Visit note: rental firm lending training hands to prosthetics clinics

The firm rents out myoelectric prosthetic hands on a table stand. Before a patient gets a socket, he wears a muscle-sensing armband and practises steering the hand. It wants a new right hand with battery stand and armband, 200 sets a year. Units travel weekly, and strangers pull the fingers, knock them and leave them gripping. After a hard pull, a technician with bench tools must get the finger working without buying a new one.

What they need:
- Each finger moves separately and bends at two places. Knuckles turn at least 70°. The thumb swings at least 80° across the palm and bends at least 45°.
- 1 kg held at the pad of any finger or of the thumb, pulling in any direction.
- Open to fist in 1 s at most. A grip must hold with the motors off.
- Adult size: palm at most 95 mm wide without the thumb, hand at most 205 mm long above the wrist joint.
- The hand should weigh 600 g or less, because clinics later want to try it on an arm. The whole set: 1.4 kg or less.
- On its stand at most 450 mm high, with a foot inside 120 mm, to suit their cases.
- It stands free for gestures. For lifting, their benches have four M4 threads on an 88 mm circle.
- 7.4 V supply, 74 W. Their chargers give 15 V through a 5.5 x 2.1 mm plug.
- Armband for forearms of 230 to 280 mm round, worn on sweaty skin, with no wire to the hand.
- Indoor use, dry, wiped down between clients.

They will pay for a premium product, but watch the repair bill closely.

---

**What the loads ask**

1. *Fingertip load.* I take the pad 85 mm above the knuckle and 36 mm above the middle joint. 1 kg there is 9.81 N x 85 mm = 0.83 N m at the knuckle. The coupling in decision 4 adds to that, so the drive is sized after it.

2. *Tipping.* With the thumb swung nearly halfway, its pad can hold 1 kg about 103 mm out from the stand's axis, and the line through the foot pads' centres lies 41 mm out on that side. The load tips with 62 mm x 1 kg, and hand and stand resist with 41 mm x 1.14 kg. The set would fall over. The stand is therefore free for gestures only, and four ledges take the M4 bolts for lifting. Enough ballast would take about 0.4 kg and break the mass limit. Bolts get forgotten, and a level pull at an open fingertip, 390 mm up, tips the free set at about 41 mm x 1.14 kg / 390 mm = 0.12 kg. The foot therefore carries a label, in front and left of the main switch, that says to bolt it down before anyone lifts with the hand or pulls at it. It is anodised aluminium with the words sealed in the oxide, so that wiping does not take them off.

**Six motors for ten joints**

3. *Where the motors sit.* Each finger has one motor in the palm and the thumb has two. A motor for every middle joint would add four of 30 g, 120 g at the far end of the hand. The battery goes into the stand: it weighs 98 g and measures 19 x 37 x 68 mm, room that the palm motors need.

4. *Middle joints.* A 2.4 mm steel link runs from a pin behind the knuckle to a pin in front of the middle joint, so bending the knuckle by 80° curls the tip by 94°. A wire rope would do the same, and let the tip fold away from a knock on its back. But it would also go slack under 1 kg that pulls toward the palm, and hold none of it. That load presses the link with 9.81 N x 36 / 3.8 = 93 N when open and 9.81 N x 36 / 2.8 = 126 N in the fist. Hardened, the link buckles at about 1300 N. Knocks go into the drive and cost brass pins. A torsion spring takes up the play in the joint. The coupling also costs torque. With the finger open, the link acts 3.8 mm from the middle joint and 5.1 mm from the knuckle, against the motor. The knuckle needs 9.81 N x (85 + 36 x 5.1/3.8) mm = 1.31 N m, about 1.35 with the finger's own weight.

**A knuckle drive that holds without current**

5. *Screw or worm.* The motor, 15 mm across with a 22:1 head, gives 0.11 N m. A worm at 33 % efficiency would need a wheel of about 38 teeth for 1.35 N m. At module 0.8 that is 30 mm across, in a finger 14.5 mm deep. A No. 6-32 lead screw fits in line with the motor. At a friction of 0.15 it pulls 270 N, and it cannot be driven back, because its lead angle is under 5°.

6. *Crank.* A bronze nut pulls an 11 mm link on a crank of 7.6 mm. With 85 % passing guide and pins:
   - open: 270 N x 0.85 x 6.2 mm = 1.4 N m, against 1.35 asked;
   - fist: 270 N x 0.85 x 4.1 mm = 0.95 N m, against 0.85 asked.

   The stroke is 9.97 mm. At 960 rpm and 0.794 mm a turn it takes 0.78 s.

7. *One-piece fork.* Knuckle, nut guide and bearing housing are milled from one piece of 7075, so screw and guide are in line. Two 6 x 12 mm thrust bearings hold the screw's collar, with a disc spring against play. The motor shaft slides in a D-shaped socket and passes torque only. The guide's end wall stops the nut 0.17 mm beyond the fist, and there the encoder finds zero.

8. *What breaks first.* The crank pin is brass with two 1.6 mm necks: 2 x 2.0 mm² x 230 MPa = 920 N. The screw yields at about 1130 N and the bearings dent at 1590 N. At the current limit the thread pulls 360 N, so a single grip leaves the pin alone. Each such grip puts 90 MPa on its necks, and their fatigue life has to be worked out. A pull of about 40 N on an open fingertip shears it. In the fist the nylon tip core may tear first: when the brass lets go, the steel link loads the core's pin with 126 N x (920 N x 4.1 mm) / 0.85 N m = 560 N. That is 53 MPa on 2 x 5.3 mm of nylon, and sintered PA12 bears about 48. The core needs a metal seat there before release. With the finger open, the pin lies clear of the fork's cheeks and can be driven out on the bench.

**A thumb that crosses the palm**

9. *Two worms.* The swing covers 90°, and a crank already loses a third of its arm by 80°. A worm keeps its ratio. Sectors of 24- and 28-tooth wheels give 0.11 N m x 24 x 0.33 = 0.87 N m for the swing, rated at 0.85, and 1.0 N m for the bend. The lead angle is 4.8°, so both lock. Necked brass pins key the sectors, and stop pins act 2° beyond each range.

10. *Thumb structure.* The frame runs on as a sleeve round the second gearhead and carries the nylon core, which leaves at least 0.5 mm round the motor. The grip therefore does not bend the motor.

11. *Boot.* Chloroprene, because it takes glue. Deep folds pay out as the thumb moves. The lip is clamped between covers and a ring, and the mouth is bonded to the thumb.

**Frame, skin and wrist**

12. *Chassis.* One milled 6061 plate, 3.6 mm thick, carries every module. Shallow seats set the splay of the fingers.

13. *Covers.* At 200 sets a year, injection moulds for so many different shells are hard to repay. Sintered PA12 needs no tool and no draft. Fingertips are silicone moulded round nylon cores.

14. *Wrist.* A 42 mm spigot with four radial M3 screws carries the load, and a coaxial connector on its axis brings the supply.

**Reading the forearm**

15. *Armband.* Two muscle sites would give little more than open and close. Eight pods round the arm give the controller more to tell gestures apart. Silicone rings join the pods, two in each gap at 0.5 N/mm each. They stretch by about 3 mm on a 230 mm arm and 9 mm on 280 mm, so the pull is 3 to 9 N. Foam gaskets and glue round the contacts are there to keep sweat out. The link to the hand is by radio. A pad charges the cell through a 1 mm coil under a closed lid. An open port would let sweat in, and a wearer could plug himself into a charger that is not isolated.

**Making**

- Milled 7075: forks, motor plates, finger segments, thumb base, bracket and frame. Milled 6061: chassis. Milled phosphor bronze: nuts and worm sectors, the sectors then hobbed.
- Turned: wrist parts, lead screws, worms, the fingers' steel links, motor caps, pins. Worms and steel links are hardened, and the worms' journals ground.
- Laser-cut: drive links, gibs, ballast plate, grip pads, gaskets, elastic rings.
- Sintered PA12: stand, covers, cores, pods.
- Moulded: silicone fingertips and thumb cover, chloroprene boot.
- Bought: gear motors with encoders, thrust bearings, polymer bushes, dowels, battery pack, switch, connectors, warning label, the armband's charging coil and pad.

**Leads**

Each motor has one six-core lead with a keyed plug. The thumb's lead loops past both axes and enters through a grommet; a slot to the chassis edge lets it in with its plug on. The main switch cuts all drives.

**Assembly and service**

1. Build each finger: bushes, tip, spring, steel link, nut, drive link, brass pin. Pin it to the fork, then add bearings, screw and motor.
2. Screw boot ring and thumb to the chassis, then the four finger modules from behind.
3. Fit wrist plug, board and leads; pull on the boot; close the covers.
4. Stick the warning to the foot, fill the stand, plug in the hand, and drive the radial screws.

To change a finger, take off the back cover (four screws) and the board (one more), then undo the module's four M2 screws.

**Check against the brief**

- 1 kg at a finger pad: to be tested for pulls that open the finger. The calculation leaves only 4 % when open, and rests on an assumed friction of 0.15. Toward the palm the steel link bears 126 N at most, a tenth of what buckles it. The drive has the same 4 % to spare in that direction, so this load is to be tested too. Sideways: to be tested.
- 1 kg at the thumb pad: to be tested, since it goes beyond the rated torque. The load asks 9.81 N x 69 mm = 0.68 N m, and the boot an estimated 0.25 (swing) to 0.36 N m (bend). That makes 0.93 against 0.85 and 1.04 against 1.0. The motors bear that only for a moment (how long and how often must be worked out from their heating), but the worms then hold the load without current. For that moment the short-time torques are 1.5 / 0.93 = 1.6 and 1.8 / 1.04 = 1.7 times what is asked.
- Ranges: met, 80° knuckle, 90° swing, 55° bend, against 70, 80 and 45°.
- Closing in 1 s: met idle, 0.78 s for the fingers and 0.84 s for the thumb's full swing, 6 worm turns at 430 rpm; to be tested with load, and for the thumb against the boot.
- Holding without current: met at the assumed friction of 0.15, since lead angles of 4.8° lock above about 0.08; to be tested under vibration.
- Palm and hand: met, 86 mm wide and 184 mm long, against 95 and 205 mm.
- Height and foot: met, 397 mm and 99 mm with the charging socket, against 450 and 120 mm.
- Interfaces: met, a 15 V socket for the 5.5 x 2.1 mm plug, four 4.5 mm holes on an 88 mm circle, and radio to the armband.
- Set mass (limit 1.4 kg): met, 1.23 kg, or 1.28 kg with the armband's charging pad at an estimated 50 g.
- Hand mass: missed, about 670 g estimated. I put fingertip load before mass. The aluminium parts and the covers must lose 70 g between them; what they can spare under 1 kg has to be worked out. The model lacks this lightening, and must not be released without it.
- 74 W: met, at rated load (4 x 1.9 + 2 x 0.9) A x 7.4 V = 70 W. At their current limits the motors would take 13.3 A or 98 W for the last 0.2 s of a grip, above the ratings of the main switch (10 A) and the wrist connector (12 A). The controller therefore caps the total at 10 A x 7.4 V = 74 W, and the fingers tighten in turn. What that adds to the closing time is to be tested.
- Forearm: the band fits 230 to 280 mm. Contact at the light 3 N pull is to be tested.
- Standing free: to be tested with all fingers moving fast.
- Weekly travel and knocks: not shown. The packed set needs drop and vibration tests, and both lithium batteries their UN 38.3 papers.
- Wiping and sweat: to be tested, on the open knuckles and the pods' gaskets.
- Repair with bench tools: to be tested, once the tip cores have the metal seat from decision 8. The knuckle pin may bend in the same pull, so each set comes with a repair kit that holds both pins (not in the model yet). The thumb's brass pins sit under the bonded boot: a way to reach them has to be worked out, and the kit must hold them too.
- Cost: not costed. The set and its usual repairs, parts and time, must be priced before release.

Other weak spots: the knuckles are not sealed. The boot's folds may rub and need a cycle test. The sectors have no throat and must run in. The armband's charging coil takes 1 mm of the 3.4 mm over the radio board. That leaves 2.4 mm, so no part there may be higher than 2.2 mm, except the two spring contacts that touch the coil. Charging, and the radio's range beside the coil, are to be tested.

design.py (build123d, millimetres) builds the pieces and their assembly, and ends with product, the parts list, where each made piece names the folder of its shop programs. Part 1 of 3:

FILE: design.py
"""Myoelectric prosthetic right hand, six motors and ten joints, on its battery stand, with the wearer's armband."""

import cmath
import functools
import math

from build123d import *


# ---------------------------------------------------------------- fits
RUN = 0.03  # play of a pin in a reamed eye or a bush
PRESS = 0.02  # interference of a pin
SIDE = 0.15  # side play at each face of a hinge
SLIP = 0.3  # play of sintered nylon pieces
LEAD_IN = 0.4  # chamfer at the mouth of a fork
CLEAR = {1.6: 1.8, 2: 2.2, 3: 3.4, 4: 4.3}  # ISO 273 clearance holes

# ---------------------------------------------------------------- stand
STAND_H, NECK_R, FOOT_R, RIM_H, STAND_WALL = 213, 26.7, 48.8, 37.5, 1.5
STAND_FLARE = [(FOOT_R, RIM_H), (43.5, 46), (39.3, 54), (36, 64), (33.5, 76), (31, 92), (29.2, 111), (28.1, 131), (27.5, 155), (NECK_R, STAND_H)]
RIM_BLEND, RECESS_BLEND = 3, 1.5
RIM_LIFT = 0.5  # the rim clears the table, the pads carry
LEDGE_Z, LEDGE_T, BOLT_R, BOLT_HOLE = 23.5, 3, 44, 4.5  # four M4 bolts on an 88 circle
UPPER_RECESS = [(44.5, 0, 4), (52, -11.5, 0), (52, 11.5, 0)]
LOWER_RECESS = [(42.5, 0, 3.5), (43.5, -4, 0), (52, -17, 0), (52, 17, 0), (43.5, 4, 0)]
RECESS_LOBE, UPPER_LOBE, LOBE_H = [(43, 0, 6.3), (50, -18.5, 0), (50, 18.5, 0)], [(44.5, 0, 6), (52, -14.6, 0), (52, 14.6, 0)], 66
WINDOW_TURN, WINDOW_W, WINDOW_H, JAMB_DEPTH = -45, 27, 46, 4.2
NOTCH_TURN, NOTCH_W, NOTCH_H, NOTCH_ROUND = 64, 13, 20, 4  # way out for a lead
JACK_TURN, JACK_R, JACK_Z, JACK_HOLE = 135, 48.3, 22, 8.3
HOLDER_R, HOLDER_T, HOLDER_LOBE = 39.5, 2, 11
SWITCH_Z, SWITCH_HOLE, SWITCH_BEZEL, SWITCH_CAP, SWITCH_DEPTH, SWITCH_TRAVEL = 34.5, 18, 20, 16, 16, 1.5
SWITCH_RING, SWITCH_KEY = 7, 2.4
HOLDER_SCREWS, PILOT = [(-11.7, 3.5), (11.7, 3.5)], 1.25
PAD_D, PAD_H, PAD_R, PAD_BOSS, PAD_TURNS = 6, 2, 44.4, 8.7, (22.5, 50, 112.5, 157.5, 202.5, 247.5, 292.5, 337.5)  # in the rim, as far out as it allows
BALLAST_R, BALLAST_Z, BALLAST_T, BALLAST_FLAT = 39.5, 3, 6.35, 28
BALLAST_SCREW_R, BALLAST_TURNS, BALLAST_BOSS, BALLAST_BOSS_H, INSERT_D = 35, (-157, -76, 76, 157), 7.6, 14, 4
PACK = (19, 37, 68)  # two 18650 cells side by side
PACK_BACK, PACK_PLAY, CRADLE_WALL, CRADLE_FOOT, CRADLE_SCREW_Y = 5, 0.8, 2, 5.5, 25
CHARGER, CHARGER_X, CHARGER_Z, CHARGER_SCREWS = (30, 40, 1.6), 15.5, 47, [(-12, 0), (12, 0)]  # on the cradle
JACK_PLUG, OUTPUT_PLUG = -8, 5.5  # along the charger's lower edge
CUSHION = (14, 24, 2)  # 3 mm foam under the pack, squeezed by a third
LABEL, LABEL_TURN, LABEL_Z = (40, 20, 0.3), 45, 18  # the warning on the rim of the foot

# ---------------------------------------------------------------- wrist; from here on z = 0 is the top of the stand
RING_D, RING_T = 52, 2
SPIGOT_D, SPIGOT_BORE, SPIGOT_L, PLUG_FLOOR = 42, 32, 14, 2
RECEIVER_D, RECEIVER_DEPTH, RECEIVER_L = 48, 15, 19
WRIST_SCREW_Z, WRIST_SCREW_SEAT = -9, 25.7
COAX_D, COAX_PITCH = 10, 1
FOOT_SCREWS = [(x, y) for x in (-10.5, 10.5) for y in (-1.5, 6.5)]

# ---------------------------------------------------------------- fingers: origin on the knuckle axis, points are (y, z)
FINGERS = {  # knuckle x, knuckle z, splay, proximal length, distal length, flexion as it stands
    "index": (31.5, 88, 1.5, 49, 43, 65),
    "middle": (10, 92, 0, 49, 43, 0),
    "ring": (-11.5, 90, -2, 49, 34, 0),
    "little": (-33, 84, -4, 42, 30, 0),
}
LONG, SHORT = FINGERS["middle"][3], FINGERS["little"][3]
KNUCKLE_Y, KNUCKLE_RANGE = 2, 80
FINGER_W, TONGUE_W, CORE_W, SLOT_W = 14, 10, 9.8, 4.2
GAP_W, SHEAR_PIN_L = TONGUE_W + 2 * SIDE, TONGUE_W - 0.2
MAIN_PIN, LINK_PIN, PIN_HEAD_D, PIN_HEAD_H = 3, 2, 4.5, 0.7
BUSH_D, BUSH_L, BUSH_FLANGE, FLANGE_T, SPOT_FACE = 4.5, 2.7, 7.5, 0.75, 8.2
SHEAR_NECK, SHEAR_GROOVE = 1.6, 0.5
CRANK_PIN = (-7.2, 2.5)  # on the proximal segment
FIXED_PIN = (4.5, 3.5)  # on the fork
DISTAL_PIN = (-4.3, 2.5)  # from the middle joint
LUG_R, HUB_R, EAR_R = 2.3, 3.9, 4.7
PROXIMAL_FRONT, PROXIMAL_BACK, BACK_ROUND, FRONT_ROUND, SHOULDER_Z = -7.5, 7, 5, 1, 6.2
SLOT_FLOOR, POCKET_FLOOR, POCKET_W, BRIDGE_TOP = 5.6, 2.5, 7.5, -4
WINDOW_DOWN, BRIDGE_DOWN, GAP_DOWN = 18, 12.5, 7.7  # from the middle joint
ANCHOR_Y, ANCHOR_DOWN, ANCHOR_D, ANCHOR_SEAT = 2.55, 10, 1.6, 6.4
GRIP_W, GRIP_T, GRIP_SINK, GRIP_FROM, KEYHOLE = 11, 1.5, 0.8, 6.6, (2.6, 10)
CORNER = 2.1  # inside corners of milled pockets
TIP_FROM, SKIN, CORE_HUB, CORE_FLOOR, CORE_SLOT = 5.5, 1.7, 5.5, 2.8, 4.5
CORE_BORE = 3.15  # the nylon is its own bearing
CORE_SIDE = [(0, 0, CORE_HUB), (CORE_HUB + 0.5, TIP_FROM, 0), (-CORE_HUB + 0.5, TIP_FROM, 0), (*DISTAL_PIN, LUG_R + 0.6)]
SPRING_WIRE, SPRING_R, SPRING_TURNS, SPRING_PITCH, SPRING_LEGS, SPRING_LEAN, SPRING_FREE = 0.45, 2.25, 8, 0.47, (11.5, 5), 4, 60
EYE_D, EYE_L, EYE_TAPER, SHANK_D = 3.9, 4.4, 1, 2.4  # of the curl link
FORK_W, FORK_FRONT, FORK_BACK, FORK_FLOOR, FORK_CROWN = 15, -7, 7, -9.4, 5.7
GUIDE_END, FORK_END, HOUSING_BACK, HOUSING_WALL = -25.8, -38.6, 11, 1.3
FORK_SIDE = [(FORK_FRONT, FORK_END, 0), (HOUSING_BACK, FORK_END, 0), (HOUSING_BACK, GUIDE_END, 0), (FORK_BACK, GUIDE_END, 0), (FORK_BACK, -9, 0), (*FIXED_PIN, LUG_R), (0, 0, FORK_CROWN), (FORK_FRONT, -7.5, 0)]
FORK_SCREWS = [(x, z) for z in (-12.8, -19.2) for x in (-5.4, 5.4)]
CHANNEL_W, CHANNEL_FLOOR, LINK_SLOT_W, LINK_SLOT_END = 6.5, -5.4, 3.4, -19
SCREW_Y, SCREW_D, SCREW_LEAD, SCREW_L, SCREW_CORE, SCREW_RELIEF = 2, 3.505, 0.794, 18.5, 2.45, (-1.6, 0.2)  # No. 6-32 UNC
NUT_L, NUT_TOP, NUT_PIN_Y, NUT_SLOT, NUT_PLAY = 10.7, 2.7, -3, 2.9, 0.04
GIB_T, GIB_TOP = 1.52, -7.3
DRIVE_LINK_L, DRIVE_LINK_T, DRIVE_LINK_R = 11, 2.66, 2.2
PLATE_T, PLATE_PILOT, PLATE_SEAT, DISC_SINK = 2, 1, 1.1, 0.25
PLATE_SCREWS = [(x, y) for y in (-7.2, 7.2) for x in (-5.7, 5.7)]

# ---------------------------------------------------------------- gear motors and bearings
FINGER_MOTOR_D, FINGER_HEAD_L, FINGER_SHAFT_L, FINGER_MOUNTS = 15, 10, 8, [(0, -4.5), (0, 4.5)]
THUMB_MOTOR_D, THUMB_HEAD_L, THUMB_SHAFT_L, THUMB_MOUNTS = 12, 14, 5, [(-3, -3), (3, 3)]
CAN_L, ENCODER_D, ENCODER_L, NOSE_D, NOSE_L, MOUNT_D, MOUNT_DEPTH = 20, 11, 3, 5, 0.6, 1.6, 2.6
MOTOR_LEAD, FINGER_LEAD = 1.6, 1.8  # four cores of 32 AWG, and two of 28 for the thumb, of 24 for a finger
SHAFT_D, SHAFT_FLAT, SHAFT_SOCKET, CHIP_ROOM = 3, 1, 4.5, 2
SOCKET_PILOT, SOCKET_PILOT_Y = SHAFT_D / 2 + SHAFT_FLAT, (SHAFT_FLAT - SHAFT_D / 2) / 2
THRUST_BORE, THRUST_D, THRUST_H, THRUST_WASHER = 6, 12, 4.5, 1.2  # F6-12M, 1590 N static
WORM_THRUST_BORE, WORM_THRUST_D, WORM_THRUST_H = 4, 9, 4  # F4-9M, 640 N static
COLLAR_D, COLLAR_L = 10.5, 1.2
DISC_D, DISC_BORE, DISC_T, DISC_FITTED = 10, 5.2, 0.4, 0.55  # DIN 2093 B 10, 0.7 high when free: 155 N

# ---------------------------------------------------------------- thumb: x along the thumb, y toward its pad, z along the joint's axis
SWING_AT, THUMB_SPREAD, THUMB_RISE = (18.5, -29.6, 22), 12, 47
FLEX_AT, FLEX_IN_BALL = (23.3, 5.9, 9.5), (7, 6.5)  # the flexion axis from the swing axis, and from the middle of the thumb's ball
SWING_RANGE, FLEX_RANGE = 90, 55
MODULE, SWING_TEETH, FLEX_TEETH, SECTOR_TEETH, WHEEL_W, PRESSURE, BACKLASH = 0.8, 24, 28, 9, 6.5, 20, 0.1
WORM_D, WORM_L, WORM_END, WORM_TAIL = 9.6, 9, 10.3, -18.3
WORM_LEAD, HELIX = math.pi * MODULE, math.degrees(math.atan(MODULE / WORM_D))
SWING_CENTRES, FLEX_CENTRES = ((MODULE * teeth + WORM_D) / 2 for teeth in (SWING_TEETH, FLEX_TEETH))
CASE_W, CASE_R, CASE_WALL, CASE_EAR, CASE_ROUND, MESH_WINDOW, MESH_FLOOR = 18.6, 7.2, 3.2, 5.5, 8, (19, 7.2), 4
WORM_SEAT = -WORM_L / 2 - WORM_THRUST_H
CASE_FAR = WORM_SEAT - CASE_WALL
MOTOR_FACE, CAP_L, CAP_SCREW_SEAT = 11.2, 4, 7.5
BASE_SCREWS = [(-7.5, -7.3), (8, -7.3), (-1.5, 7.3)]  # their heads clear the finger motors
PIVOT_D, PIVOT_L, THUMB_BUSH_D, THUMB_BUSH_L, THUMB_FLANGE, WORM_BUSH_L = 4, 20, 5.5, 4, 9.5, 3
BRACKET_W, BRACKET_R, BRACKET_WEB, BRACKET_ROUND = 12, 6.5, (9.5, 16.2), 3.3
WHEEL_PIN_R, WHEEL_PIN_NECK = 4.3, 1.8
STOP_D, STOP_L, STOP_R, STOP_TURN, OVERRUN = 3, 16, 8.5, 198, 2
FRAME_END, SLEEVE_R, SLEEVE_L, SLEEVE_RIB, SLEEVE_PLAY = 13, 7, 20, (10.5, 2.5), 0.1
CORE_DOWEL, SHELL_SCREW, SHELL_BOSS, SHELL_SEAT = (16, -7.8), (9.4, 2.8), 5.8, 4.5
LEAD_TURN, LEAD_SLOT, LEAD_EXIT = -58, 2.4, 2.5  # where the flexion motor's lead runs
WHEEL_SLOT, EAR_GAP, SEAM = WHEEL_W + 0.1, BRACKET_W + 2 * SIDE, 25
# Sections of sculpted bodies: place along the body, from and to across it, from and to in depth, fullness (2 is an ellipse), widest line.
SHELL_ROWS = [(-20, -6.4, 6.4, -5.2, 5.2, 2.2), (-18, -10.8, 10.8, -8.7, 8.7, 2.2), (-14, -15.7, 15.7, -12.7, 12.7, 2.2), (-8, -19.4, 19.4, -15.7, 15.7, 2.2), (0, -21, 21, -17, 17, 2.2),
              (8, -20.3, 19.4, -16.3, 16.3, 2.2), (15, -19.6, 14.8, -14.2, 14.2, 2.2), (20, -19.7, 9.6, -12.9, 12.9, 2.3), (SEAM, -19.8, 6.3, -12, 12, 2.5)]
THUMB_ROWS = [(SEAM + SLIP, -19.8, 6.2, -12, 12, 2.5), (40, -19.7, 5, -11.4, 11.4, 2.6), (53, -19.4, 2.9, -10.8, 10.8, 2.7), (58, -19.2, 3.8, -10.5, 10.5, 2.7), (63.5, -18.6, 6.2, -10.2, 10.2, 2.6),
              (68, -15.8, 8.2, -10, 10, 2.5), (76, -10, 9, -9, 9, 2.4), (82, -5.6, 6.2, -7, 7, 2.3), (85.5, -3.2, 2.6, -4.4, 4.4, 2.1), (87, -1.6, -0.2, -1.2, 1.2, 2)]
BOOT_AT = (23, -24.5, 22)
BOOT_RIBS = [(-14, 16), (-6, 21), (1, 22.6), (8, 23), (16, 22.6), (23.5, 22.4)]  # creases: place along the boot, half height
BOOT_TIP, BOOT_RIB_H, BOOT_WALL, FOLD_WALL, BOOT_OVAL = -20, 1.3, 1.15, 1, 0.84
BOOT_LIP, BOOT_LIP_T, BOOT_COLLAR, BOOT_GLUE = 2, 1, 2.3, 0.05
BEAD, BEAD_FROM, BEAD_PLAY = 1, 28, 0.1  # on the edge of the lip
BOOT_FOLDS, FOLD_GAP = [(1, 248, 15.5), (8, 248, 15.5)], 0.8  # place, side (0 is the back, 270 below), distance of the root from the middle
DEEP_FOLDS = (15.5, 19)  # places; they reach round the back and run out toward the front
FOLD_ROOT, FOLD_RUN_OUT = [(0, -12.5, 6.5), (8.6, -6, 4), (10.6, 15.7, 2)], [(-20, 24, 2), (-20, -18, 2)]  # round the worm's nut, the frame and its ear
CREST_Y, CREST, CREST_ROUND, CREST_EDGE = 8, (34, 44), 13, 0.8  # the crests of the deep folds stand out at the back
BOOT_RING, BOOT_RING_W, BOOT_SQUEEZE = [(16, 17.5, 10.5), (24.5, 21, 10.5), (28, 33.5, 7), (17, 29, 11.5)], 5, 0.15
BOOT_RING_SCREWS, BOOT_RING_FOOT, BOOT_RING_LUG = [(-1.5, 12.3), (27.5, 48)], 3.2, 3

# ---------------------------------------------------------------- palm
WALL, GROOVE_W, GROOVE_DEPTH = 1.6, 1.5, 0.6
PALM_ROWS = [(RING_T, -25, 25, -23, 21, 2, 0), (5, -30.5, 29.5, -23.6, 21, 2.2, 0), (8, -34.5, 33, -24, 21, 2.5, 0), (12, -38.5, 36.5, -24.2, 20.8, 3, 0), (17, -41.5, 39, -24.3, 20.7, 3.6, 0),
             (23, -43.5, 40.6, -24.3, 20.6, 4, 0), (30, -44, 41, -23, 20.5, 4.3, 0), (45, -43.8, 41.2, -17, 20.4, 5, 0), (60, -43.8, 41.6, -15, 20.2, 5.6, 0), (72, -43.8, 41.8, -14, 19.2, 6, 0),
             (80, -43.6, 41.7, -12, 17, 6, 0), (86, -43.2, 41.3, -9, 13.5, 6, 0), (91, -42.8, 40.8, -5.5, 9.5, 6, 0)]
DECK = [(-48, 81), (-22, 84.5), (0, 87.5), (20, 87.5), (46, 85)]
HOOD_ROWS = [(-8, -9.8, 9.8, -1.5, 11, 2.6), (9, -9.6, 9.6, 0.5, 11.5, 2.6)]
HOOD_DOME, NOTCH_FLOOR, NOTCH_BACK = 11, -9, 7.6
PALM_SEAM = [(-48, 69), (-27.5, 71), (-11.5, 74), (0, 75.7), (12, 76), (31, 73.5), (46, 72)]
PALM_RIBS = [[(-39, 59.3), (-19.5, 61.5), (-4, 65.3), (8, 66.5), (19.5, 65.3), (33, 63.6)], [(-39, 52.4), (-19.5, 54.6), (-4, 58), (8, 59.3), (19.5, 57.8), (33, 55.6)],
             [(-39, 45.2), (-19.5, 47.5), (-4, 51.8)], [(-39, 33.5), (-23.5, 35.3), (-8, 38.5)]]
THUMB_CORNER = (27, 36.5)  # behind the boot the back cover reaches round to here
RIB_RETURNS, GRIP_FACE = [(-8.2, 42, 7.4), (33, 61.5, 15)], (-11.3, 51)
THUMB_DISH = [(6, 12), (-0.5, 28), (-1, 42), (8, 49), (24, 52), (36, 54)]
UPPER_SCREWS, LOWER_SCREWS = [(-21.5, 68.5), (20.8, 70)], [(-36, 38), (-5, 6.5)]
BOSS_D, HEAD_ROOM, BOSS_FLOOR = 6.8, 4.4, 1.5
PALM_HOLE = 2.4  # ISO 273 medium, for M2
CHASSIS_FRONT, CHASSIS_T = round(SWING_AT[1] + SWING_CENTRES + CASE_R, 2), 3.6
CHASSIS_BACK = CHASSIS_FRONT + CHASSIS_T
PALM_SCREW_SEAT = CHASSIS_FRONT - 2 * BOSS_FLOOR
CHASSIS_OUTLINE = [(-17, RING_T, 0), (17, RING_T, 0), (26, 8, -3.5), (32, 13.4, 0), (35.5, 43.5, -3.5), (38.5, 51, 0), (38.5, 77.5, 0), (17, 81.7, 0), (2, 81.7, 0), (-18, 79, 0),
                   (-39.6, 72.7, 0), (-39.6, 34, 0), (-29, 23.7, -3.5), (-22, 8, 0)]
CHASSIS_FOOT = (6.5, 16, 10, 6)  # from and to across, back, height
CHASSIS_WINDOW, WINDOW_ROUND = (-10, 36, 12, 18), 3
GROMMET_AT, GROMMET_HOLE, GROMMET_T, GROMMET_ROOM, GROMMET_GATE = (20.5, 39), 6, 1.5, 11, 4  # the thumb's lead slips in from the edge with its plug on
BOARD_W, BOARD_H, BOARD_T, BOARD_ROUND, BOARD_Z, STANDOFF_L = 56, 48, 1.2, 3, 42, 18
BOARD_HOLES = [(-19.9, -20), (18.9, -20), (-20.3, 20), (20.8, 20), (0, 4)]  # midway between the finger drives
SIDE_PLUGS, BOTTOM_PLUGS, SUPPLY_PLUG = 7.7, 8.8, -7.6  # where the leads plug in, from the board's middle
BOARD_Y = CHASSIS_BACK + STANDOFF_L
BUZZER_AT, SOUND_HOLE = (12.8, 16.8), 1.5
BUTTON_AT, BUTTON_D, BUTTON_TRAVEL, BUTTON_PLAY, TACT_H = (-11, 17), 9, 0.25, 0.5, 1.5

# ---------------------------------------------------------------- armband: z = 0 is a pod's skin side, y runs along the arm
BAND_AT, BAND_R, BAND_TURN, PODS, CELL_POD = (132, 258, 181), 32, 12.5, 8, 5
POD_W, POD_L, POD_H, POD_WALL, POD_ROUND = 24, 54, 6.4, 1.2, 3
GASKET_T, GASKET_ROOM = 1, 0.7
POD_RIM = POD_H - GASKET_ROOM
LID_H, TALL_LID_H = 2.2, 5.4
LID_SCREWS, LID_HOLE, LID_SEAT, LID_BOSS, LID_HEAD_ROOM, LID_STOP = [(7.8, 18.6), (-7.8, -18.6)], 2, 0.9, 5.2, 3.4, 3
STRAP_T, STRAP_W, STRAP_Y, STRAP_R, POST_X, POST_D = 1.5, 1.5, 23.1, 34.8, 6.4, 2.4
BUS_Y, BUS_D, BUS_PAIR, BUS_LOOP = 5.4, 0.8, 1.5, 15
CONTACT_D, CONTACT_H, CONTACT_STEM, CONTACT_PITCH = 8, 1.2, 2, 10.75  # a pair 21.5 apart and a reference between
SENSOR_BOARD, RADIO_BOARD, THIN_BOARD, THIN_BOARD_ROUND = (20, 30), (20, 51), 0.8, 1.5
CELL, CELL_PLUG, BUS_PLUG, RADIO_PLUG = (20, 30, 3), (5.6, -12), 6.9, -2
COIL = (20, 28, 1)  # leaves 2.4 mm for the parts on the radio board
CONTACT_HOLE, CONTACT_TOP = CONTACT_STEM + 0.2, POD_WALL + THIN_BOARD + 0.5

UP = (Align.CENTER, Align.CENTER, Align.MIN)
DOWN = (Align.CENTER, Align.CENTER, Align.MAX)
FROM_X, TO_X = (Align.MIN, Align.CENTER), (Align.MAX, Align.CENTER)
FROM_Y, TO_Y = (Align.CENTER, Align.MIN), (Align.CENTER, Align.MAX)
FAR = 120
CUT, KEEP = Mode.SUBTRACT, Mode.INTERSECT


# ================================================================ drawing aids
def belt(*wheels):
    """The face inside a band laid anticlockwise round wheels (x, y, radius). Radius 0 is a corner, a negative one a hollow."""
    runs = []
    for (x, y, r), (u, v, s) in zip(wheels, wheels[1:] + wheels[:1]):
        heading = math.atan2(v - y, u - x) + math.asin((r - s) / math.hypot(u - x, v - y))
        out = Vector(math.sin(heading), -math.cos(heading))
        runs.append((Vector(x, y) + out * r, Vector(u, v) + out * s, s))
    edges = []
    for (start, end, radius), (following, _, _) in zip(runs, runs[1:] + runs[:1]):
        edges.append(Edge.make_line(start, end))
        if radius:
            edges.append(Edge.make_tangent_arc(end, end - start, following))
    return Face(Wire(edges))


def outline(*points):
    return Face(Wire.make_polygon(points))


def polar(radius, angle):
    return radius * math.cos(math.radians(angle)), radius * math.sin(math.radians(angle))


def below(points, lift=0):
    """The face under a smooth curve."""
    top = [Vector(x, y + lift) for x, y in points]
    corners = [top[-1], Vector(top[-1].X, -FAR), Vector(top[0].X, -FAR), top[0]]
    return Face(Wire([Edge.make_spline(top), *(Edge.make_line(a, b) for a, b in zip(corners, corners[1:]))]))


def front(y):
    """The plane at that y, with x across and z up; it faces the viewer."""
    return Plane.XZ.offset(-y)


def rod(d, start, way, length):
    return Solid.make_cylinder(d / 2, length, Plane(start, z_dir=way))


def turned(*profile):
    """A profile of (radius, z) revolved about Z."""
    return Solid.revolve(Plane.XZ * outline(*profile), 360, Axis.Z)


def section(z, x0, x1, y0, y1, n, mid, count=32):
    points = []
    for k in range(count):
        c, s = math.cos(2 * math.pi * (k + 5) / count), math.sin(2 * math.pi * (k + 5) / count)
        r = (abs(c) ** n + abs(s) ** n) ** (-1 / n)
        points.append(Vector((x0 + x1) / 2 + (x1 - x0) / 2 * r * c, mid + (y1 - mid if s > 0 else mid - y0) * r * s, z))
    return Wire([Edge.make_spline(points, periodic=True, parameters=list(range(count + 1)))])


def even(rows, count=22):
    """Rows at even steps, on curves that pass through the given ones and never overshoot them."""
    steps = [math.hypot(b[0] - a[0], max(abs(v - u) for u, v in zip(a[1:5], b[1:5]))) for a, b in zip(rows, rows[1:])]
    rates = [[(v - u) / h for u, v in zip(a, b)] for a, b, h in zip(rows, rows[1:], steps)]
    slopes = [rates[0], *([2 * p * q / (p + q) if p * q > 0 else 0 for p, q in zip(a, b)] for a, b in zip(rates, rates[1:])), rates[-1]]
    out = []
    for i in range(count):
        s, k = i * sum(steps) / (count - 1), 0
        while k < len(steps) - 1 and s > steps[k]:
            s, k = s - steps[k], k + 1
        t, h = s / steps[k], steps[k]
        out.append([(1 + 2 * t) * (1 - t) ** 2 * a + t * (1 - t) ** 2 * h * p + t * t * (3 - 2 * t) * b + t * t * (t - 1) * h * q for a, b, p, q in zip(rows[k], rows[k + 1], slopes[k], slopes[k + 1])])
    return out


def body(rows, wall=0, dome=0, past=(0, 0), bow=0):
    """A smooth solid lofted along Z. wall: the same, so much smaller. dome: the depth of a round far end. past: how far it runs on at each end. bow: how far its end curves toward -Y."""
    start, end = rows[0][0], rows[-1][0]
    rows = [[*r[:6], r[6] if len(r) > 6 else (r[3] + r[4]) / 2] for r in rows]
    near = [(rows[max(k - 1, 0)], rows[min(k + 1, len(rows) - 1)]) for k in range(len(rows))]
    rows = [[r[0], *(r[i] + wall * math.hypot(1, (b[i] - a[i]) / (b[0] - a[0])) * (1 if i % 2 else -1) for i in range(1, 5)), *r[5:]] for r, (a, b) in zip(rows, near)]
    rows[0][0] -= past[0]
    rows[-1][0] += past[1]
    if dome:
        z, x0, x1, y0, y1, n, mid = rows.pop()
        x = (x0 + x1) / 2
        for f in (1, 0.98, 0.93, 0.85, 0.72, 0.55, 0.35, 0.12):
            rows.append([z - dome + (dome - wall) * math.sqrt(1 - f * f), x + (x0 - x) * f, x + (x1 - x) * f, mid + (y0 - mid) * f, mid + (y1 - mid) * f, n, mid])
    return Solid.make_loft([section(z, x0, x1, y0 - (sag := bow * ((z - start) / (end - start)) ** 2), y1 - sag, n, mid - sag) for z, x0, x1, y0, y1, n, mid in even(rows)])


# ================================================================ bought parts
def screw(d, length, head_d, head_h, key, crown=0.15, cross=False):
    with BuildPart() as part:
        Cylinder(head_d / 2, head_h, align=UP)
        fillet(part.edges().sort_by(Axis.Z)[-1], crown * head_h)
        Cylinder(d / 2, length, align=DOWN)
        chamfer(part.edges().sort_by(Axis.Z)[0], d / 10)
        with BuildSketch(Plane.XY.offset(head_h)):
            if cross:
                Rectangle(key, key / 4)
                Rectangle(key / 4, key)
            else:
                RegularPolygon(key / 2, 6, major_radius=False)
        extrude(amount=-0.6 * head_h, mode=CUT)
    return part.part


def cap_screw(d, length):
    """ISO 4762."""
    return screw(d, length, *{1.6: (3, 1.6, 1.5), 2: (3.8, 2, 1.5), 3: (5.5, 3, 2.5)}[d])


def pan_screw(d, length):
    """ISO 7045."""
    return screw(d, length, 2 * d, 0.8 * d, d, crown=0.5, cross=True)


def make_button_screw():
    """ISO 7380 M3 x 10."""
    return screw(3, 10, 5.7, 1.65, 2, crown=0.85)


def make_worm_nut():
    """ISO 4035 M4."""
    with BuildPart() as part:
        with BuildSketch():
            RegularPolygon(3.5, 6, major_radius=False)
        extrude(amount=2)
        add(turned((2, 0), (3.45, 0), (4.1, 0.45), (4.1, 1.55), (3.45, 2), (2, 2)), mode=KEEP)
    return part.part


def dowel(d, length):
    """ISO 2338 and ISO 8734."""
    with BuildPart() as part:
        Cylinder(d / 2, length, align=UP)
        chamfer(part.edges().filter_by(GeomType.CIRCLE), d / 10)
    return part.part


def flanged_bush(bore, d, length, flange):
    """The flange stands on z = 0."""
    r, end = (bore + RUN) / 2, FLANGE_T - length
    with BuildPart() as part:
        add(turned((r, end), (d / 2 - 0.3, end), (d / 2, end + 0.5), (d / 2, 0), (flange / 2, 0), (flange / 2, FLANGE_T), (r + 0.2, FLANGE_T), (r, FLANGE_T - 0.2)))
    return part.part


def make_disc_spring():
    """As fitted."""
    with BuildPart() as part:
        add(turned((DISC_BORE / 2, 0), (DISC_D / 2, DISC_FITTED - DISC_T), (DISC_D / 2, DISC_FITTED), (DISC_BORE / 2, DISC_T)))
    return part.part


def thrust_bearing(bore, d, height):
    """The housing washer, which stands on z = 0, and the shaft washer; the balls go with the second."""
    with BuildPart() as race:
        add(Pos(0, 0, THRUST_WASHER) * sleeve(bore, d - 0.2, height - THRUST_WASHER))
    return sleeve(bore + 0.2, d, THRUST_WASHER), race.part


def sleeve(bore, d, length, align=UP):
    with BuildPart() as part:
        Cylinder(d / 2, length, align=align)
        if bore:
            Cylinder(bore / 2, length, align=align, mode=CUT)
    return part.part


def gear_motor(d, head, mounts):
    """Planetary head with a pilot and two tapped holes, coreless motor and encoder; the face that seats is z = 0."""
    with BuildPart() as part:
        Cylinder(d / 2, head, align=DOWN)
        Cylinder(d / 2 - 0.1, head + CAN_L, align=DOWN)
        Cylinder(ENCODER_D / 2, head + CAN_L + ENCODER_L, align=DOWN)
        Cylinder(NOSE_D / 2, NOSE_L, align=UP)
        with Locations((0, 0, NOSE_L)):
            Hole((SHAFT_D + RUN) / 2, NOSE_L + SHAFT_D)
        with Locations(*mounts):
            Hole(MOUNT_D / 2, MOUNT_DEPTH)
    return part.part


def motor_shaft(length):
    with BuildPart() as part:
        with Locations((0, 0, length)):
            Cylinder(SHAFT_D / 2, length + SHAFT_D, align=DOWN)
        chamfer(part.edges().sort_by(Axis.Z)[-1], 0.3)
        with Locations((0, SHAFT_FLAT, NOSE_L)):
            Box(SHAFT_D, SHAFT_D, length, align=(Align.CENTER, Align.MIN, Align.MIN), mode=CUT)
    return part.part


def shaft_profile():
    """The D-shaped hole that slides on a motor's shaft: it passes torque, and no thrust."""
    with BuildSketch() as hole:
        Circle(SHAFT_D / 2 + RUN)
        with Locations((0, SHAFT_FLAT + RUN)):
            Rectangle(FAR, FAR, align=FROM_Y, mode=CUT)
    return hole.face()


def shaft_socket():
    """That hole from z = 0 up, with its lead-in and the room for the broach's chips."""
    with BuildPart() as part:
        extrude(shaft_profile(), SHAFT_SOCKET, dir=(0, 0, 1))
        add([turned((0, 0), (SHAFT_D / 2 + 0.2, 0), (0, SHAFT_D / 2 + 0.2)), rod(SOCKET_PILOT, (0, SOCKET_PILOT_Y, 0), (0, 0, 1), SHAFT_SOCKET + CHIP_ROOM)])
    return part.part


def hexagon_standoff(d, flats, length, stud):
    with BuildPart() as part:
        with BuildSketch():
            RegularPolygon(flats / 2, 6, major_radius=False, rotation=30)
        extrude(amount=length)
        Cylinder(d / 2, stud, align=DOWN)
        with Locations((0, 0, length)):
            Hole(d / 2, 3 * d)
    return part.part


def make_grommet():
    with BuildPart() as part:
        with Locations((0, 0, 0), (0, 0, -2 * GROMMET_T)):
            Cylinder(4.5, GROMMET_T, align=UP)
        fillet(part.edges().filter_by(GeomType.CIRCLE), 0.6)
        Cylinder(GROMMET_HOLE / 2, GROMMET_T, align=DOWN)
        Hole(2)
    return part.part


def make_coaxial_plug():
    with BuildPart() as part:
        add(turned((0, RING_T), (COAX_D / 2, RING_T), (COAX_D / 2, -PLUG_FLOOR), (6.5, -PLUG_FLOOR), (6.5, -5), (2.5, -5), (2.5, -13), (2, -14), (0, -14)))
    return part.part


def make_coaxial_socket():
    with BuildPart() as part:
        add(turned((0, -14.5), (2.55, -14.5), (2.55, -6), (3, -5.5), (6.5, -5.5), (6.5, -RECEIVER_DEPTH), (COAX_D / 2, -RECEIVER_DEPTH), (COAX_D / 2, -RECEIVER_L - 2), (0, -RECEIVER_L - 2)))
    return part.part


def make_battery_pack():
    with BuildPart() as part:
        with BuildSketch():
            SlotOverall(PACK[1], PACK[0], rotation=90)
        extrude(amount=PACK[2])
    return part.part


def make_cushion():
    with BuildPart() as part:
        Box(*CUSHION, align=UP)
    return part.part


def make_warning_label():
    """Bent round the rim of the foot."""
    width, height, thickness = LABEL
    with BuildPart() as part:
        Cylinder(FOOT_R + thickness, RIM_H, align=UP)
        Cylinder(FOOT_R, RIM_H, align=UP, mode=CUT)
        with BuildSketch(Plane.YZ):
            with Locations((0, LABEL_Z)):
                RectangleRounded(2 * FOOT_R * math.sin(width / 2 / FOOT_R), height, 2)
        extrude(amount=-FAR, mode=KEEP)
    return part.part


def make_main_switch():
    r = SWITCH_HOLE / 2
    with BuildPart() as part:
        Cylinder(SWITCH_BEZEL / 2, 2, align=UP)
        fillet(part.edges().sort_by(Axis.Z)[-1], 0.6)
        Cylinder(r - 0.1, SWITCH_DEPTH, align=DOWN)
        with BuildSketch(Plane.YZ):  # snap wings
            for s in (-1, 1):
                add(outline((s * (r - 1), -HOLDER_T), (s * (r + 0.6), -HOLDER_T), (s * (r - 0.4), -9), (s * (r - 1), -9)))
        extrude(amount=2, both=True)
        with Locations((0, 0, -2 - SWITCH_TRAVEL)):
            Cylinder(SWITCH_CAP / 2 + 0.15, FAR, align=UP, mode=CUT)
        with Locations((SWITCH_CAP / 2, 0)):  # keys the cap
            Cylinder(SWITCH_KEY / 2, 2, align=UP)
        with Locations((-3.5, 0, -SWITCH_DEPTH), (3.5, 0, -SWITCH_DEPTH)):
            Box(0.8, 4.8, 5, align=DOWN)
    return part.part


def make_main_switch_cap():
    with BuildPart() as part:
        with Locations((0, 0, -2)):
            Cylinder(SWITCH_CAP / 2, 4.5, align=UP)
        fillet(part.edges().sort_by(Axis.Z)[-1], 1)
        with Locations((0, 0, 2.6)):
            Torus(SWITCH_RING / 2, 0.4, mode=CUT)
        with Locations((SWITCH_CAP / 2, 0)):
            Cylinder(SWITCH_KEY / 2 + 0.15, FAR, mode=CUT)
    return part.part


def make_charging_socket():
    with BuildPart() as part:
        add(turned((0, -13), (3.25, -13), (3.25, -8), (4, -8), (4, 0), (5, 0), (5, 2), (2.8, 2), (2.8, -7.5), (1, -7.5), (1, 0), (0, 0)))  # takes a 5.5 x 2.1 barrel plug
    return part.part


def make_socket_nut():
    with BuildPart() as part:
        with BuildSketch():
            RegularPolygon(5.5, 6, major_radius=False)
            Circle(4, mode=CUT)
        extrude(amount=2)
    return part.part


def make_tact_switch():
    with BuildPart() as part:
        Box(5.2, 5.2, 1, align=UP)
        with Locations((0, 0, 1)):
            Hole(1.05, 0.5 + BUTTON_TRAVEL)
    return part.part


# ================================================================ stand
QUARTERS = [Rot(0, 0, 90 * k) for k in range(4)]
WINDOW = Rot(0, 0, WINDOW_TURN)
BALLAST_TOP, PACK_TOP = BALLAST_Z + BALLAST_T, CUSHION[2] + PACK[2]
HOLDER = WINDOW * Pos(HOLDER_R, 0, SWITCH_Z) * Location(Plane.YZ)
JACK = Rot(0, 0, JACK_TURN) * Pos(JACK_R, 0, JACK_Z) * Location(Plane.YZ)
BALLAST_SCREWS = [Rot(0, 0, turn) * Pos(BALLAST_SCREW_R, 0) for turn in BALLAST_TURNS]
CRADLE = WINDOW * Pos(-PACK_BACK, 0, BALLAST_TOP)
CRADLE_SCREWS = [(0, -CRADLE_SCREW_Y), (0, CRADLE_SCREW_Y)]
CHARGER_SEAT = Pos(CHARGER_X, 0, CHARGER_Z) * Location(Plane.YZ)
PADS = [polar(PAD_R, turn) for turn in PAD_TURNS]
RADIAL = [q * Location(Plane.YZ.offset(WRIST_SCREW_SEAT)) * Pos(0, WRIST_SCREW_Z) for q in QUARTERS]
HAND = Pos(0, 0, STAND_H)


def prism(face, z, height):
    return Solid.extrude(Pos(0, 0, z) * face, (0, 0, height))


def stand_form():
    """The stand, solid, with what opens upward: the receiver's seat and the recesses for the bolts' heads."""
    seat_r, seat_z, floor = (RECEIVER_D + SLIP) / 2, STAND_H - RECEIVER_L, LEDGE_Z + LEDGE_T
    with BuildPart() as part:
        with BuildSketch(Plane.XZ.rotated((0, 0, JACK_TURN))):
            with BuildLine():
                Spline(*STAND_FLARE[:-1])
                Polyline(*STAND_FLARE[-2:], (seat_r + 0.4, STAND_H), (seat_r, STAND_H - 0.4), (seat_r, seat_z), (0, seat_z), (0, RIM_LIFT), (FOOT_R, RIM_LIFT), STAND_FLARE[0])
            make_face()
            fillet(vertices().sort_by_distance(STAND_FLARE[0])[0], RIM_BLEND)
        revolve()
        skin = part.part.shell()
        add([q * prism(belt(*UPPER_RECESS), floor, WINDOW_H) for q in QUARTERS], mode=CUT)
        fillet([edge for edge in part.edges(Select.LAST) if (edge @ 0.5).Z > floor + 1 and skin.distance_to(edge @ 0.5) < 0.01], RECESS_BLEND)
        with Locations(JACK):  # flat for the charging socket
            Box(FAR, FAR, FAR, align=UP, mode=CUT)
    return part.part


def make_stand():
    """It stands free on its pads for gestures, and is bolted down through its four ledges before the hand lifts a load."""
    form, shelf_z, shelf_r = stand_form(), STAND_H - RECEIVER_L - 1.8, RECEIVER_D / 2 - 2.5
    inside = [(r - STAND_WALL, z - 1) for r, z in STAND_FLARE[:-1]]
    seat, half, throat = HOLDER_R - HOLDER_T, WINDOW_W / 2, SWITCH_HOLE / 2 + 0.7
    jambs = [outline((seat - JAMB_DEPTH, a), (FOOT_R, a), (FOOT_R, b), (seat - JAMB_DEPTH, b)) for a, b in ((throat, half + STAND_WALL), (-half - STAND_WALL, -throat))]
    with BuildPart() as boss:  # with a rib to the wall, and a hole for an M3 heat-set insert
        Cylinder(BALLAST_BOSS / 2, BALLAST_BOSS_H, align=UP)
        Box(FOOT_R - BALLAST_SCREW_R, CRADLE_WALL, BALLAST_BOSS_H, align=(Align.MIN, Align.CENTER, Align.MIN))
        Cylinder(INSERT_D / 2, 2 * INSERT_D, align=UP, mode=CUT)
    with BuildPart() as room:
        with BuildSketch(Plane.XZ):
            with BuildLine():
                Spline(*inside)
                Polyline(inside[-1], (RECEIVER_D / 2, shelf_z), (shelf_r, shelf_z), (shelf_r, shelf_z + 2), (0, shelf_z + 2), (0, 0), (inside[0][0], 0), inside[0])
            make_face()
        revolve()
        for lobe, top in ((RECESS_LOBE, LEDGE_Z + LEDGE_T), (UPPER_LOBE, LOBE_H)):  # walls behind the recesses
            add([q * prism(belt(*lobe), 0, top) for q in QUARTERS], mode=CUT)
        add([WINDOW * prism(jamb, 0, WINDOW_H + STAND_WALL) for jamb in jambs], mode=CUT)
        add([WINDOW * place * Pos(0, 0, BALLAST_TOP) * boss.part for place in BALLAST_SCREWS], mode=CUT)
        with Locations(*PADS):
            Cylinder(PAD_BOSS / 2, PAD_H + STAND_WALL, align=UP, mode=CUT)
        with Locations(JACK * Pos(0, 0, -STAND_WALL)):
            Box(FAR, FAR, FAR, align=UP, mode=CUT)
    with BuildPart() as part:
        add(form)
        add(room.part, mode=CUT)
        add([q * prism(belt(*LOWER_RECESS), 0, LEDGE_Z) for q in QUARTERS], mode=CUT)
        with Locations((0, 0, LEDGE_Z)), PolarLocations(BOLT_R, 4):
            Cylinder(BOLT_HOLE / 2, LEDGE_T, align=UP, mode=CUT)
        with Locations(*PADS):
            Cylinder((PAD_D + SLIP) / 2, PAD_H, align=UP, mode=CUT)
        for floor, top in ((seat, WINDOW_H), (0, SWITCH_Z - 6)):  # the window, and its open lower part
            add(WINDOW * prism(outline((floor, -half), (FAR, -half), (FAR, half), (floor, half)), 0, top), mode=CUT)
        with BuildSketch(Plane.YZ.rotated((0, 0, NOTCH_TURN))):
            add(belt(*((s * (NOTCH_W / 2 + 0.5), 0, 0) for s in (-1, 1)), *((s * (NOTCH_W / 2 - NOTCH_ROUND), NOTCH_H - NOTCH_ROUND, NOTCH_ROUND) for s in (1, -1))))
        extrude(amount=FAR, mode=CUT)
        add([HAND * place * wrist_screw_hole() for place in RADIAL], mode=CUT)
        with Locations(JACK):
            Cylinder(JACK_HOLE / 2, 2 * STAND_WALL, align=DOWN, mode=CUT)
        with Locations(HOLDER * Pos(0, 0, -HOLDER_T)), Locations(*HOLDER_SCREWS):
            Cylinder(PILOT / 2, JAMB_DEPTH + 2, align=DOWN, mode=CUT)
    return part.part


def wrist_screw_hole():
    return turned((0, -2 * STAND_WALL), (CLEAR[3] / 2, -2 * STAND_WALL), (CLEAR[3] / 2, 0), (3.05, 0), (3.05, FOOT_R), (0, FOOT_R))


def make_switch_holder():
    half, top = (WINDOW_W - SLIP) / 2, WINDOW_H - SWITCH_Z - SLIP
    with BuildPart() as part:
        with BuildSketch():
            add(outline((-half, 0), (half, 0), (half, top), (-half, top)))
            Circle(HOLDER_LOBE)
            Circle(SWITCH_HOLE / 2, mode=CUT)
            with Locations(*HOLDER_SCREWS):
                Circle(CLEAR[1.6] / 2, mode=CUT)
        extrude(amount=-HOLDER_T)
    return part.part


def make_ballast_plate():
    with BuildPart() as part:
        with BuildSketch():
            Circle(BALLAST_R)
            with Locations((BALLAST_FLAT, 0)):
                Rectangle(FAR, FAR, align=FROM_X, mode=CUT)
            with PolarLocations(0, 4, -WINDOW_TURN):
                add(Pos(-1.2, 0) * belt(*RECESS_LOBE), mode=CUT)
            with Locations(*BALLAST_SCREWS):
                Circle(CLEAR[3] / 2, mode=CUT)
            with Locations((-PACK_BACK, 0)), Locations(*CRADLE_SCREWS):
                Circle(3 / 2, mode=CUT)
        extrude(amount=BALLAST_T)
    return part.part


def make_battery_cradle():
    """A hood that holds the pack down on the ballast plate."""
    with BuildPart() as part:
        with BuildSketch():
            SlotOverall(PACK[1] + 2 * CRADLE_WALL, PACK[0] + 2 * CRADLE_WALL, rotation=90)
        extrude(amount=PACK_TOP + CRADLE_WALL)
        with BuildSketch():
            SlotCenterToCenter(2 * CRADLE_SCREW_Y, 9, rotation=90)
        extrude(amount=CRADLE_FOOT)
        with Locations(CHARGER_SEAT), Locations(*CHARGER_SCREWS):
            Cylinder(HEAD_ROOM / 2, CHARGER_X / 2, align=DOWN)
            Cylinder(PILOT / 2, 4 * PILOT, align=DOWN, mode=CUT)
        with BuildSketch():
            SlotOverall(PACK[1] + PACK_PLAY, PACK[0] + PACK_PLAY, rotation=90)
            with Locations(*CRADLE_SCREWS):
                Circle(CLEAR[3] / 2)
        extrude(amount=PACK_TOP, mode=CUT)
        with BuildSketch(Plane.XY.offset(PACK_TOP)):  # way out for the leads
            RectangleRounded(12, 22, 3)
        extrude(amount=CRADLE_WALL, mode=CUT)
        with BuildSketch(Plane.YZ):
            with Locations((0, PACK[2] / 2)):
                RectangleRounded(16, PACK[2] - 20, 5)
        extrude(amount=FAR, both=True, mode=CUT)
    return part.part


def make_charger_board():
    with BuildPart() as part:
        with BuildSketch():
            RectangleRounded(*CHARGER[:2], THIN_BOARD_ROUND)
            with Locations(*CHARGER_SCREWS):
                Circle(LID_HOLE / 2, mode=CUT)
        extrude(amount=CHARGER[2])
    return part.part


# ================================================================ wrist and chassis
def make_wrist_receiver():
    r, bore = RECEIVER_D / 2, SPIGOT_D / 2
    with BuildPart() as part:
        add(turned((COAX_D / 2, -RECEIVER_L), (r - 0.5, -RECEIVER_L), (r, 0.5 - RECEIVER_L), (r, 0), (bore + 0.5, 0), (bore, -0.5), (bore, -RECEIVER_DEPTH), (COAX_D / 2, -RECEIVER_DEPTH)))
        with Locations(*RADIAL):
            Cylinder(CLEAR[3] / 2, 10, align=DOWN, mode=CUT)
    return part.part


def make_wrist_plug():
    r, bore = SPIGOT_D / 2 - RUN, SPIGOT_BORE / 2
    with BuildPart() as part:
        add(turned((COAX_D / 2, RING_T), (COAX_D / 2, -PLUG_FLOOR), (bore, -PLUG_FLOOR), (bore, -SPIGOT_L), (r - 0.8, -SPIGOT_L), (r, 0.8 - SPIGOT_L), (r, 0), (RING_D / 2, 0), (RING_D / 2, RING_T)))
        with Locations(*RADIAL):
            Cylinder(3 / 2, 12, align=DOWN, mode=CUT)
        with Locations(*FOOT_SCREWS):
            Hole(CLEAR[3] / 2)
    return part.part


def knuckle(finger):
    x, z, splay = FINGERS[finger][:3]
    return Pos(x, KNUCKLE_Y, z) * Rot(0, splay, 0)


def chassis_holes():
    """The M2 holes (x, z): forks, palm cover, boot ring, standoffs."""
    forks = [(knuckle(f) * Pos(x, 0, z)).position for f in FINGERS for x, z in FORK_SCREWS]
    return [(p.X, p.Z) for p in forks] + UPPER_SCREWS + LOWER_SCREWS + BOOT_RING_SCREWS + [(-x, BOARD_Z + z) for x, z in BOARD_HOLES]


def chassis_seats():
    """The shallow seats (x, z) that set each finger's splay."""
    seats = []
    for finger, (x, z, splay, *_) in FINGERS.items():
        left, right, end = -FORK_W / 2 - 0.05 - 6 * (finger == "little"), FORK_W / 2 + 0.05 + 6 * (finger == "index"), FORK_END - PLATE_T - 4.5
        seats.append(Pos(x, z) * Rot(0, 0, -splay) * belt((left + 3.5, end, 3.5), (right - 3.5, end, 3.5), (right, 0, 0), (left, 0, 0)))
    return seats


BASE_HOLES = [(SWING_AT[0] - x, SWING_AT[2] + z) for x, z in BASE_SCREWS]


def make_chassis():
    inner, outer, back, high = CHASSIS_FOOT
    with BuildPart() as part:
        with BuildSketch(front(CHASSIS_BACK)):
            add(belt(*CHASSIS_OUTLINE))
            with Locations(CHASSIS_WINDOW[:2]):
                RectangleRounded(*CHASSIS_WINDOW[2:], WINDOW_ROUND, mode=CUT)
            with Locations(GROMMET_AT):
                Circle(GROMMET_HOLE / 2, mode=CUT)
                Rectangle(FAR, GROMMET_GATE, align=FROM_X, mode=CUT)
            with Locations(*chassis_holes()):
                Circle(2 / 2, mode=CUT)
            with Locations(*BASE_HOLES):
                Circle(CLEAR[2] / 2, mode=CUT)
        extrude(amount=CHASSIS_T)
        with BuildSketch(front(CHASSIS_BACK)):
            with Locations((-(inner + outer) / 2, RING_T), ((inner + outer) / 2, RING_T)):
                Rectangle(outer - inner, high, align=FROM_Y)
        extrude(amount=CHASSIS_BACK - back)
        with BuildSketch(front(KNUCKLE_Y + FORK_FRONT)):
            add(chassis_seats())
        extrude(amount=-CHASSIS_T, mode=CUT)
        with BuildSketch(front(CHASSIS_FRONT + GROMMET_T)):
            with Locations(GROMMET_AT):
                Circle(GROMMET_ROOM / 2)
                Rectangle(FAR, GROMMET_ROOM, align=FROM_X)
        extrude(amount=-CHASSIS_T, mode=CUT)
        with Locations(*[(x, y, RING_T) for x, y in FOOT_SCREWS]):
            Cylinder(3 / 2, high, align=UP, mode=CUT)
    return part.part

def make_main_board():
    with BuildPart() as part:
        with BuildSketch():
            RectangleRounded(BOARD_W, BOARD_H, BOARD_ROUND)
            with Locations(*BOARD_HOLES):
                Circle(CLEAR[2] / 2, mode=CUT)
        extrude(amount=BOARD_T)
    return part.part


# ================================================================ finger drive
TAP_DEPTH = 6.2  # of blind holes
THRUST_ROOM, COLLAR_TOP = THRUST_D + 0.05, -HOUSING_WALL - THRUST_H
THRUST_END = COLLAR_TOP - COLLAR_L - THRUST_H
SCREW_END = THRUST_END + 0.5


def flared(width, floor, top):
    """The gap of a fork, with a lead-in at its crown."""
    half = width / 2
    return outline((-half, floor), (half, floor), (half, top - LEAD_IN), (half + 2 * LEAD_IN, top + LEAD_IN), (-half - 2 * LEAD_IN, top + LEAD_IN), (-half, top - LEAD_IN))


def nut_guide():
    """Its corners are relieved, so that the nut can reach the end wall, which stops the closing finger."""
    with BuildSketch() as guide:
        with Locations((0, GUIDE_END)):
            Rectangle(CHANNEL_W, FORK_FLOOR + 4 - GUIDE_END, align=FROM_Y)
        with Locations((0, GUIDE_END + CORNER)):
            SlotCenterToCenter(CHANNEL_W, 2 * CORNER)
    return guide.face()


def make_knuckle_fork():
    """Knuckle, nut's guide and bearing housing in one piece, so that guide and screw are in line."""
    guide = nut_guide()
    with BuildPart() as part:
        with BuildSketch(Plane.YZ):
            add(belt(*FORK_SIDE))
            Circle((MAIN_PIN - PRESS) / 2, mode=CUT)
            with Locations(FIXED_PIN):
                Circle((LINK_PIN - PRESS) / 2, mode=CUT)
        extrude(amount=FORK_W / 2, both=True)
        with BuildSketch(front(CHANNEL_FLOOR)):
            add(guide)
        extrude(amount=-FAR, mode=CUT)
        with BuildSketch(front(0)):
            add(flared(GAP_W, FORK_FLOOR, FORK_CROWN))
            SlotOverall(-2 * LINK_SLOT_END, LINK_SLOT_W, rotation=90)
            with Locations(*FORK_SCREWS):
                Circle(CLEAR[2] / 2)
        extrude(amount=FAR, both=True, mode=CUT)
        add(rod(PIN_HEAD_D + 0.2, (FINGER_W / 2, 0, 0), (1, 0, 0), FORK_W), mode=CUT)
        with Locations((0, SCREW_Y, FORK_END)):
            Cylinder(CLEAR[4] / 2, GUIDE_END - FORK_END, align=UP, mode=CUT)
            Cylinder(THRUST_ROOM / 2, GUIDE_END - HOUSING_WALL - FORK_END, align=UP, mode=CUT)
            Cone(THRUST_ROOM / 2 + 0.25, THRUST_ROOM / 2, 0.25, align=UP, mode=CUT)
            with Locations(*PLATE_SCREWS):
                Cylinder(MOUNT_D / 2, TAP_DEPTH, align=UP, mode=CUT)
    return part.part


def make_motor_plate():
    """Carries the motor and shuts the bearings in; its pilot enters their bore. z = 0 is the face against the fork."""
    with BuildPart() as part:
        Cylinder(THRUST_D / 2, PLATE_PILOT, align=UP)
        Box(FORK_W, HOUSING_BACK - FORK_FRONT - SLIP, PLATE_T, align=DOWN)
        fillet(part.edges().filter_by(Axis.Z).group_by(Axis.Z)[0], 1)
        with Locations((0, 0, PLATE_PILOT)):
            CounterBoreHole(CLEAR[SHAFT_D] / 2, DISC_D / 2 + 0.1, DISC_SINK)
            with Locations(*FINGER_MOUNTS):
                CounterBoreHole(CLEAR[MOUNT_D] / 2, MOUNT_D + 0.05, PLATE_PILOT + PLATE_T - PLATE_SEAT)
            with Locations(*PLATE_SCREWS):
                Hole(CLEAR[MOUNT_D] / 2)
        with Locations((0, 0, -PLATE_T)):
            Cylinder(NOSE_D / 2, NOSE_L + 0.2, align=UP, mode=CUT)
    return part.part


def make_gib():
    """Closes the nut's greased guide, so that the link's offset pull does not bend the screw."""
    with BuildPart() as part:
        with BuildSketch():
            with Locations((0, GIB_TOP)):
                RectangleRounded(FORK_W, GIB_TOP - GUIDE_END - SLIP, 1, align=TO_Y)
            with Locations(*FORK_SCREWS):
                Circle(CLEAR[2] / 2, mode=CUT)
        extrude(amount=GIB_T)
    return part.part


def make_lead_screw():
    """The thread lies above z = 0; below it a collar between two thrust bearings takes pull and push."""
    r, seat, core, under = SCREW_D / 2, (THRUST_BORE - PRESS) / 2, SCREW_CORE / 2, COLLAR_TOP - COLLAR_L
    low, high = SCREW_RELIEF
    socket = shaft_socket()
    with BuildPart() as part:
        add(turned((0, SCREW_END), (seat - 0.3, SCREW_END), (seat, SCREW_END + 0.3), (seat, under), (COLLAR_D / 2, under), (COLLAR_D / 2, COLLAR_TOP), (seat, COLLAR_TOP), (seat, low - 0.3), (seat - 0.3, low),
                   (core, low), (core, high), (r, high), (r, SCREW_L - 0.5), (r - 0.5, SCREW_L), (0, SCREW_L)))
        add(Pos(0, 0, SCREW_END) * socket, mode=CUT)
    return part.part


NUT_W, NUT_FRONT, NUT_BACK, NUT_SLOT_FLOOR = CHANNEL_W - 2 * NUT_PLAY, CHANNEL_FLOOR + NUT_PLAY, FORK_BACK - NUT_PLAY, NUT_PIN_Y + DRIVE_LINK_R + 0.3


def make_nut():
    """z = 0 is the height of its pin."""
    with BuildPart() as part:
        with BuildSketch(Plane.XY.offset(NUT_TOP)):
            with Locations((0, NUT_FRONT)):
                Rectangle(NUT_W, NUT_BACK - NUT_FRONT, align=FROM_Y)
                Rectangle(NUT_SLOT, NUT_SLOT_FLOOR - NUT_FRONT, align=FROM_Y, mode=CUT)
            with Locations((0, SCREW_Y)):
                Circle(SCREW_D / 2, mode=CUT)
        extrude(amount=-NUT_L)
        add(rod(LINK_PIN - PRESS, (-NUT_W, NUT_PIN_Y, 0), (1, 0, 0), FAR), mode=CUT)
    return part.part


def make_drive_link():
    with BuildPart() as part:
        with BuildSketch():
            add(belt((0, 0, DRIVE_LINK_R), (DRIVE_LINK_L, 0, DRIVE_LINK_R)))
            with Locations((0, 0), (DRIVE_LINK_L, 0)):
                Circle((LINK_PIN + RUN) / 2, mode=CUT)
        extrude(amount=DRIVE_LINK_T / 2, both=True)
    return part.part


def coupler_length(length):
    return round(math.dist(FIXED_PIN, (DISTAL_PIN[0], length + DISTAL_PIN[1])), 2)


def curl_link(length):
    """Hardened steel with an eye at each end: it curls the fingertip, and holds it against a pull toward the palm."""
    reach = coupler_length(length)
    eye = [(SHANK_D, -EYE_L / 2), (EYE_D, EYE_TAPER - EYE_L / 2), (EYE_D, EYE_L / 2 - EYE_TAPER), (SHANK_D, EYE_L / 2)]
    with BuildPart() as part:
        add(turned((0, -EYE_L / 2), *((d / 2, end + z) for end in (0, reach) for d, z in eye), (0, reach + EYE_L / 2)))
        add([rod(LINK_PIN + RUN, (0, -EYE_D, end), (0, 1, 0), 2 * EYE_D) for end in (0, reach)], mode=CUT)
    return part.part


def make_curl_link():
    return curl_link(LONG)


def make_short_curl_link():
    return curl_link(SHORT)


def shear_profile(length, span):
    """Diameters along a shear pin, without its necks; its last end is pressed in."""
    return [(LINK_PIN - 0.6, -length / 2), (LINK_PIN, 0.3 - length / 2), (LINK_PIN, span / 2), (LINK_PIN + PRESS, span / 2 + 0.1), (LINK_PIN + PRESS, length / 2 - 0.3)]


def shear_pin(length, span, neck):
    """Brass, with a neck in each of its two shear planes, which lie span apart."""
    groove = sleeve(neck, 2 * LINK_PIN, SHEAR_GROOVE, Align.CENTER)
    with BuildPart() as part:
        add(turned((0, -length / 2), *((d / 2, z) for d, z in shear_profile(length, span)), ((LINK_PIN + PRESS) / 2 - 0.3, length / 2), (0, length / 2)))
        with Locations((0, 0, -span / 2), (0, 0, span / 2)):
            add(groove, mode=CUT)
    return part.part


FINGER_FUSE, WHEEL_FUSE = (SHEAR_PIN_L, (SLOT_W + DRIVE_LINK_T) / 2, SHEAR_NECK), (BRACKET_W - 0.2, WHEEL_SLOT, WHEEL_PIN_NECK)


def make_shear_pin():
    """Lets go at 920 N, twice the motor's peak: the screw yields at 1130 N, the bearings at 1590, and the curl link then carries less than two thirds of what buckles it."""
    return shear_pin(*FINGER_FUSE)
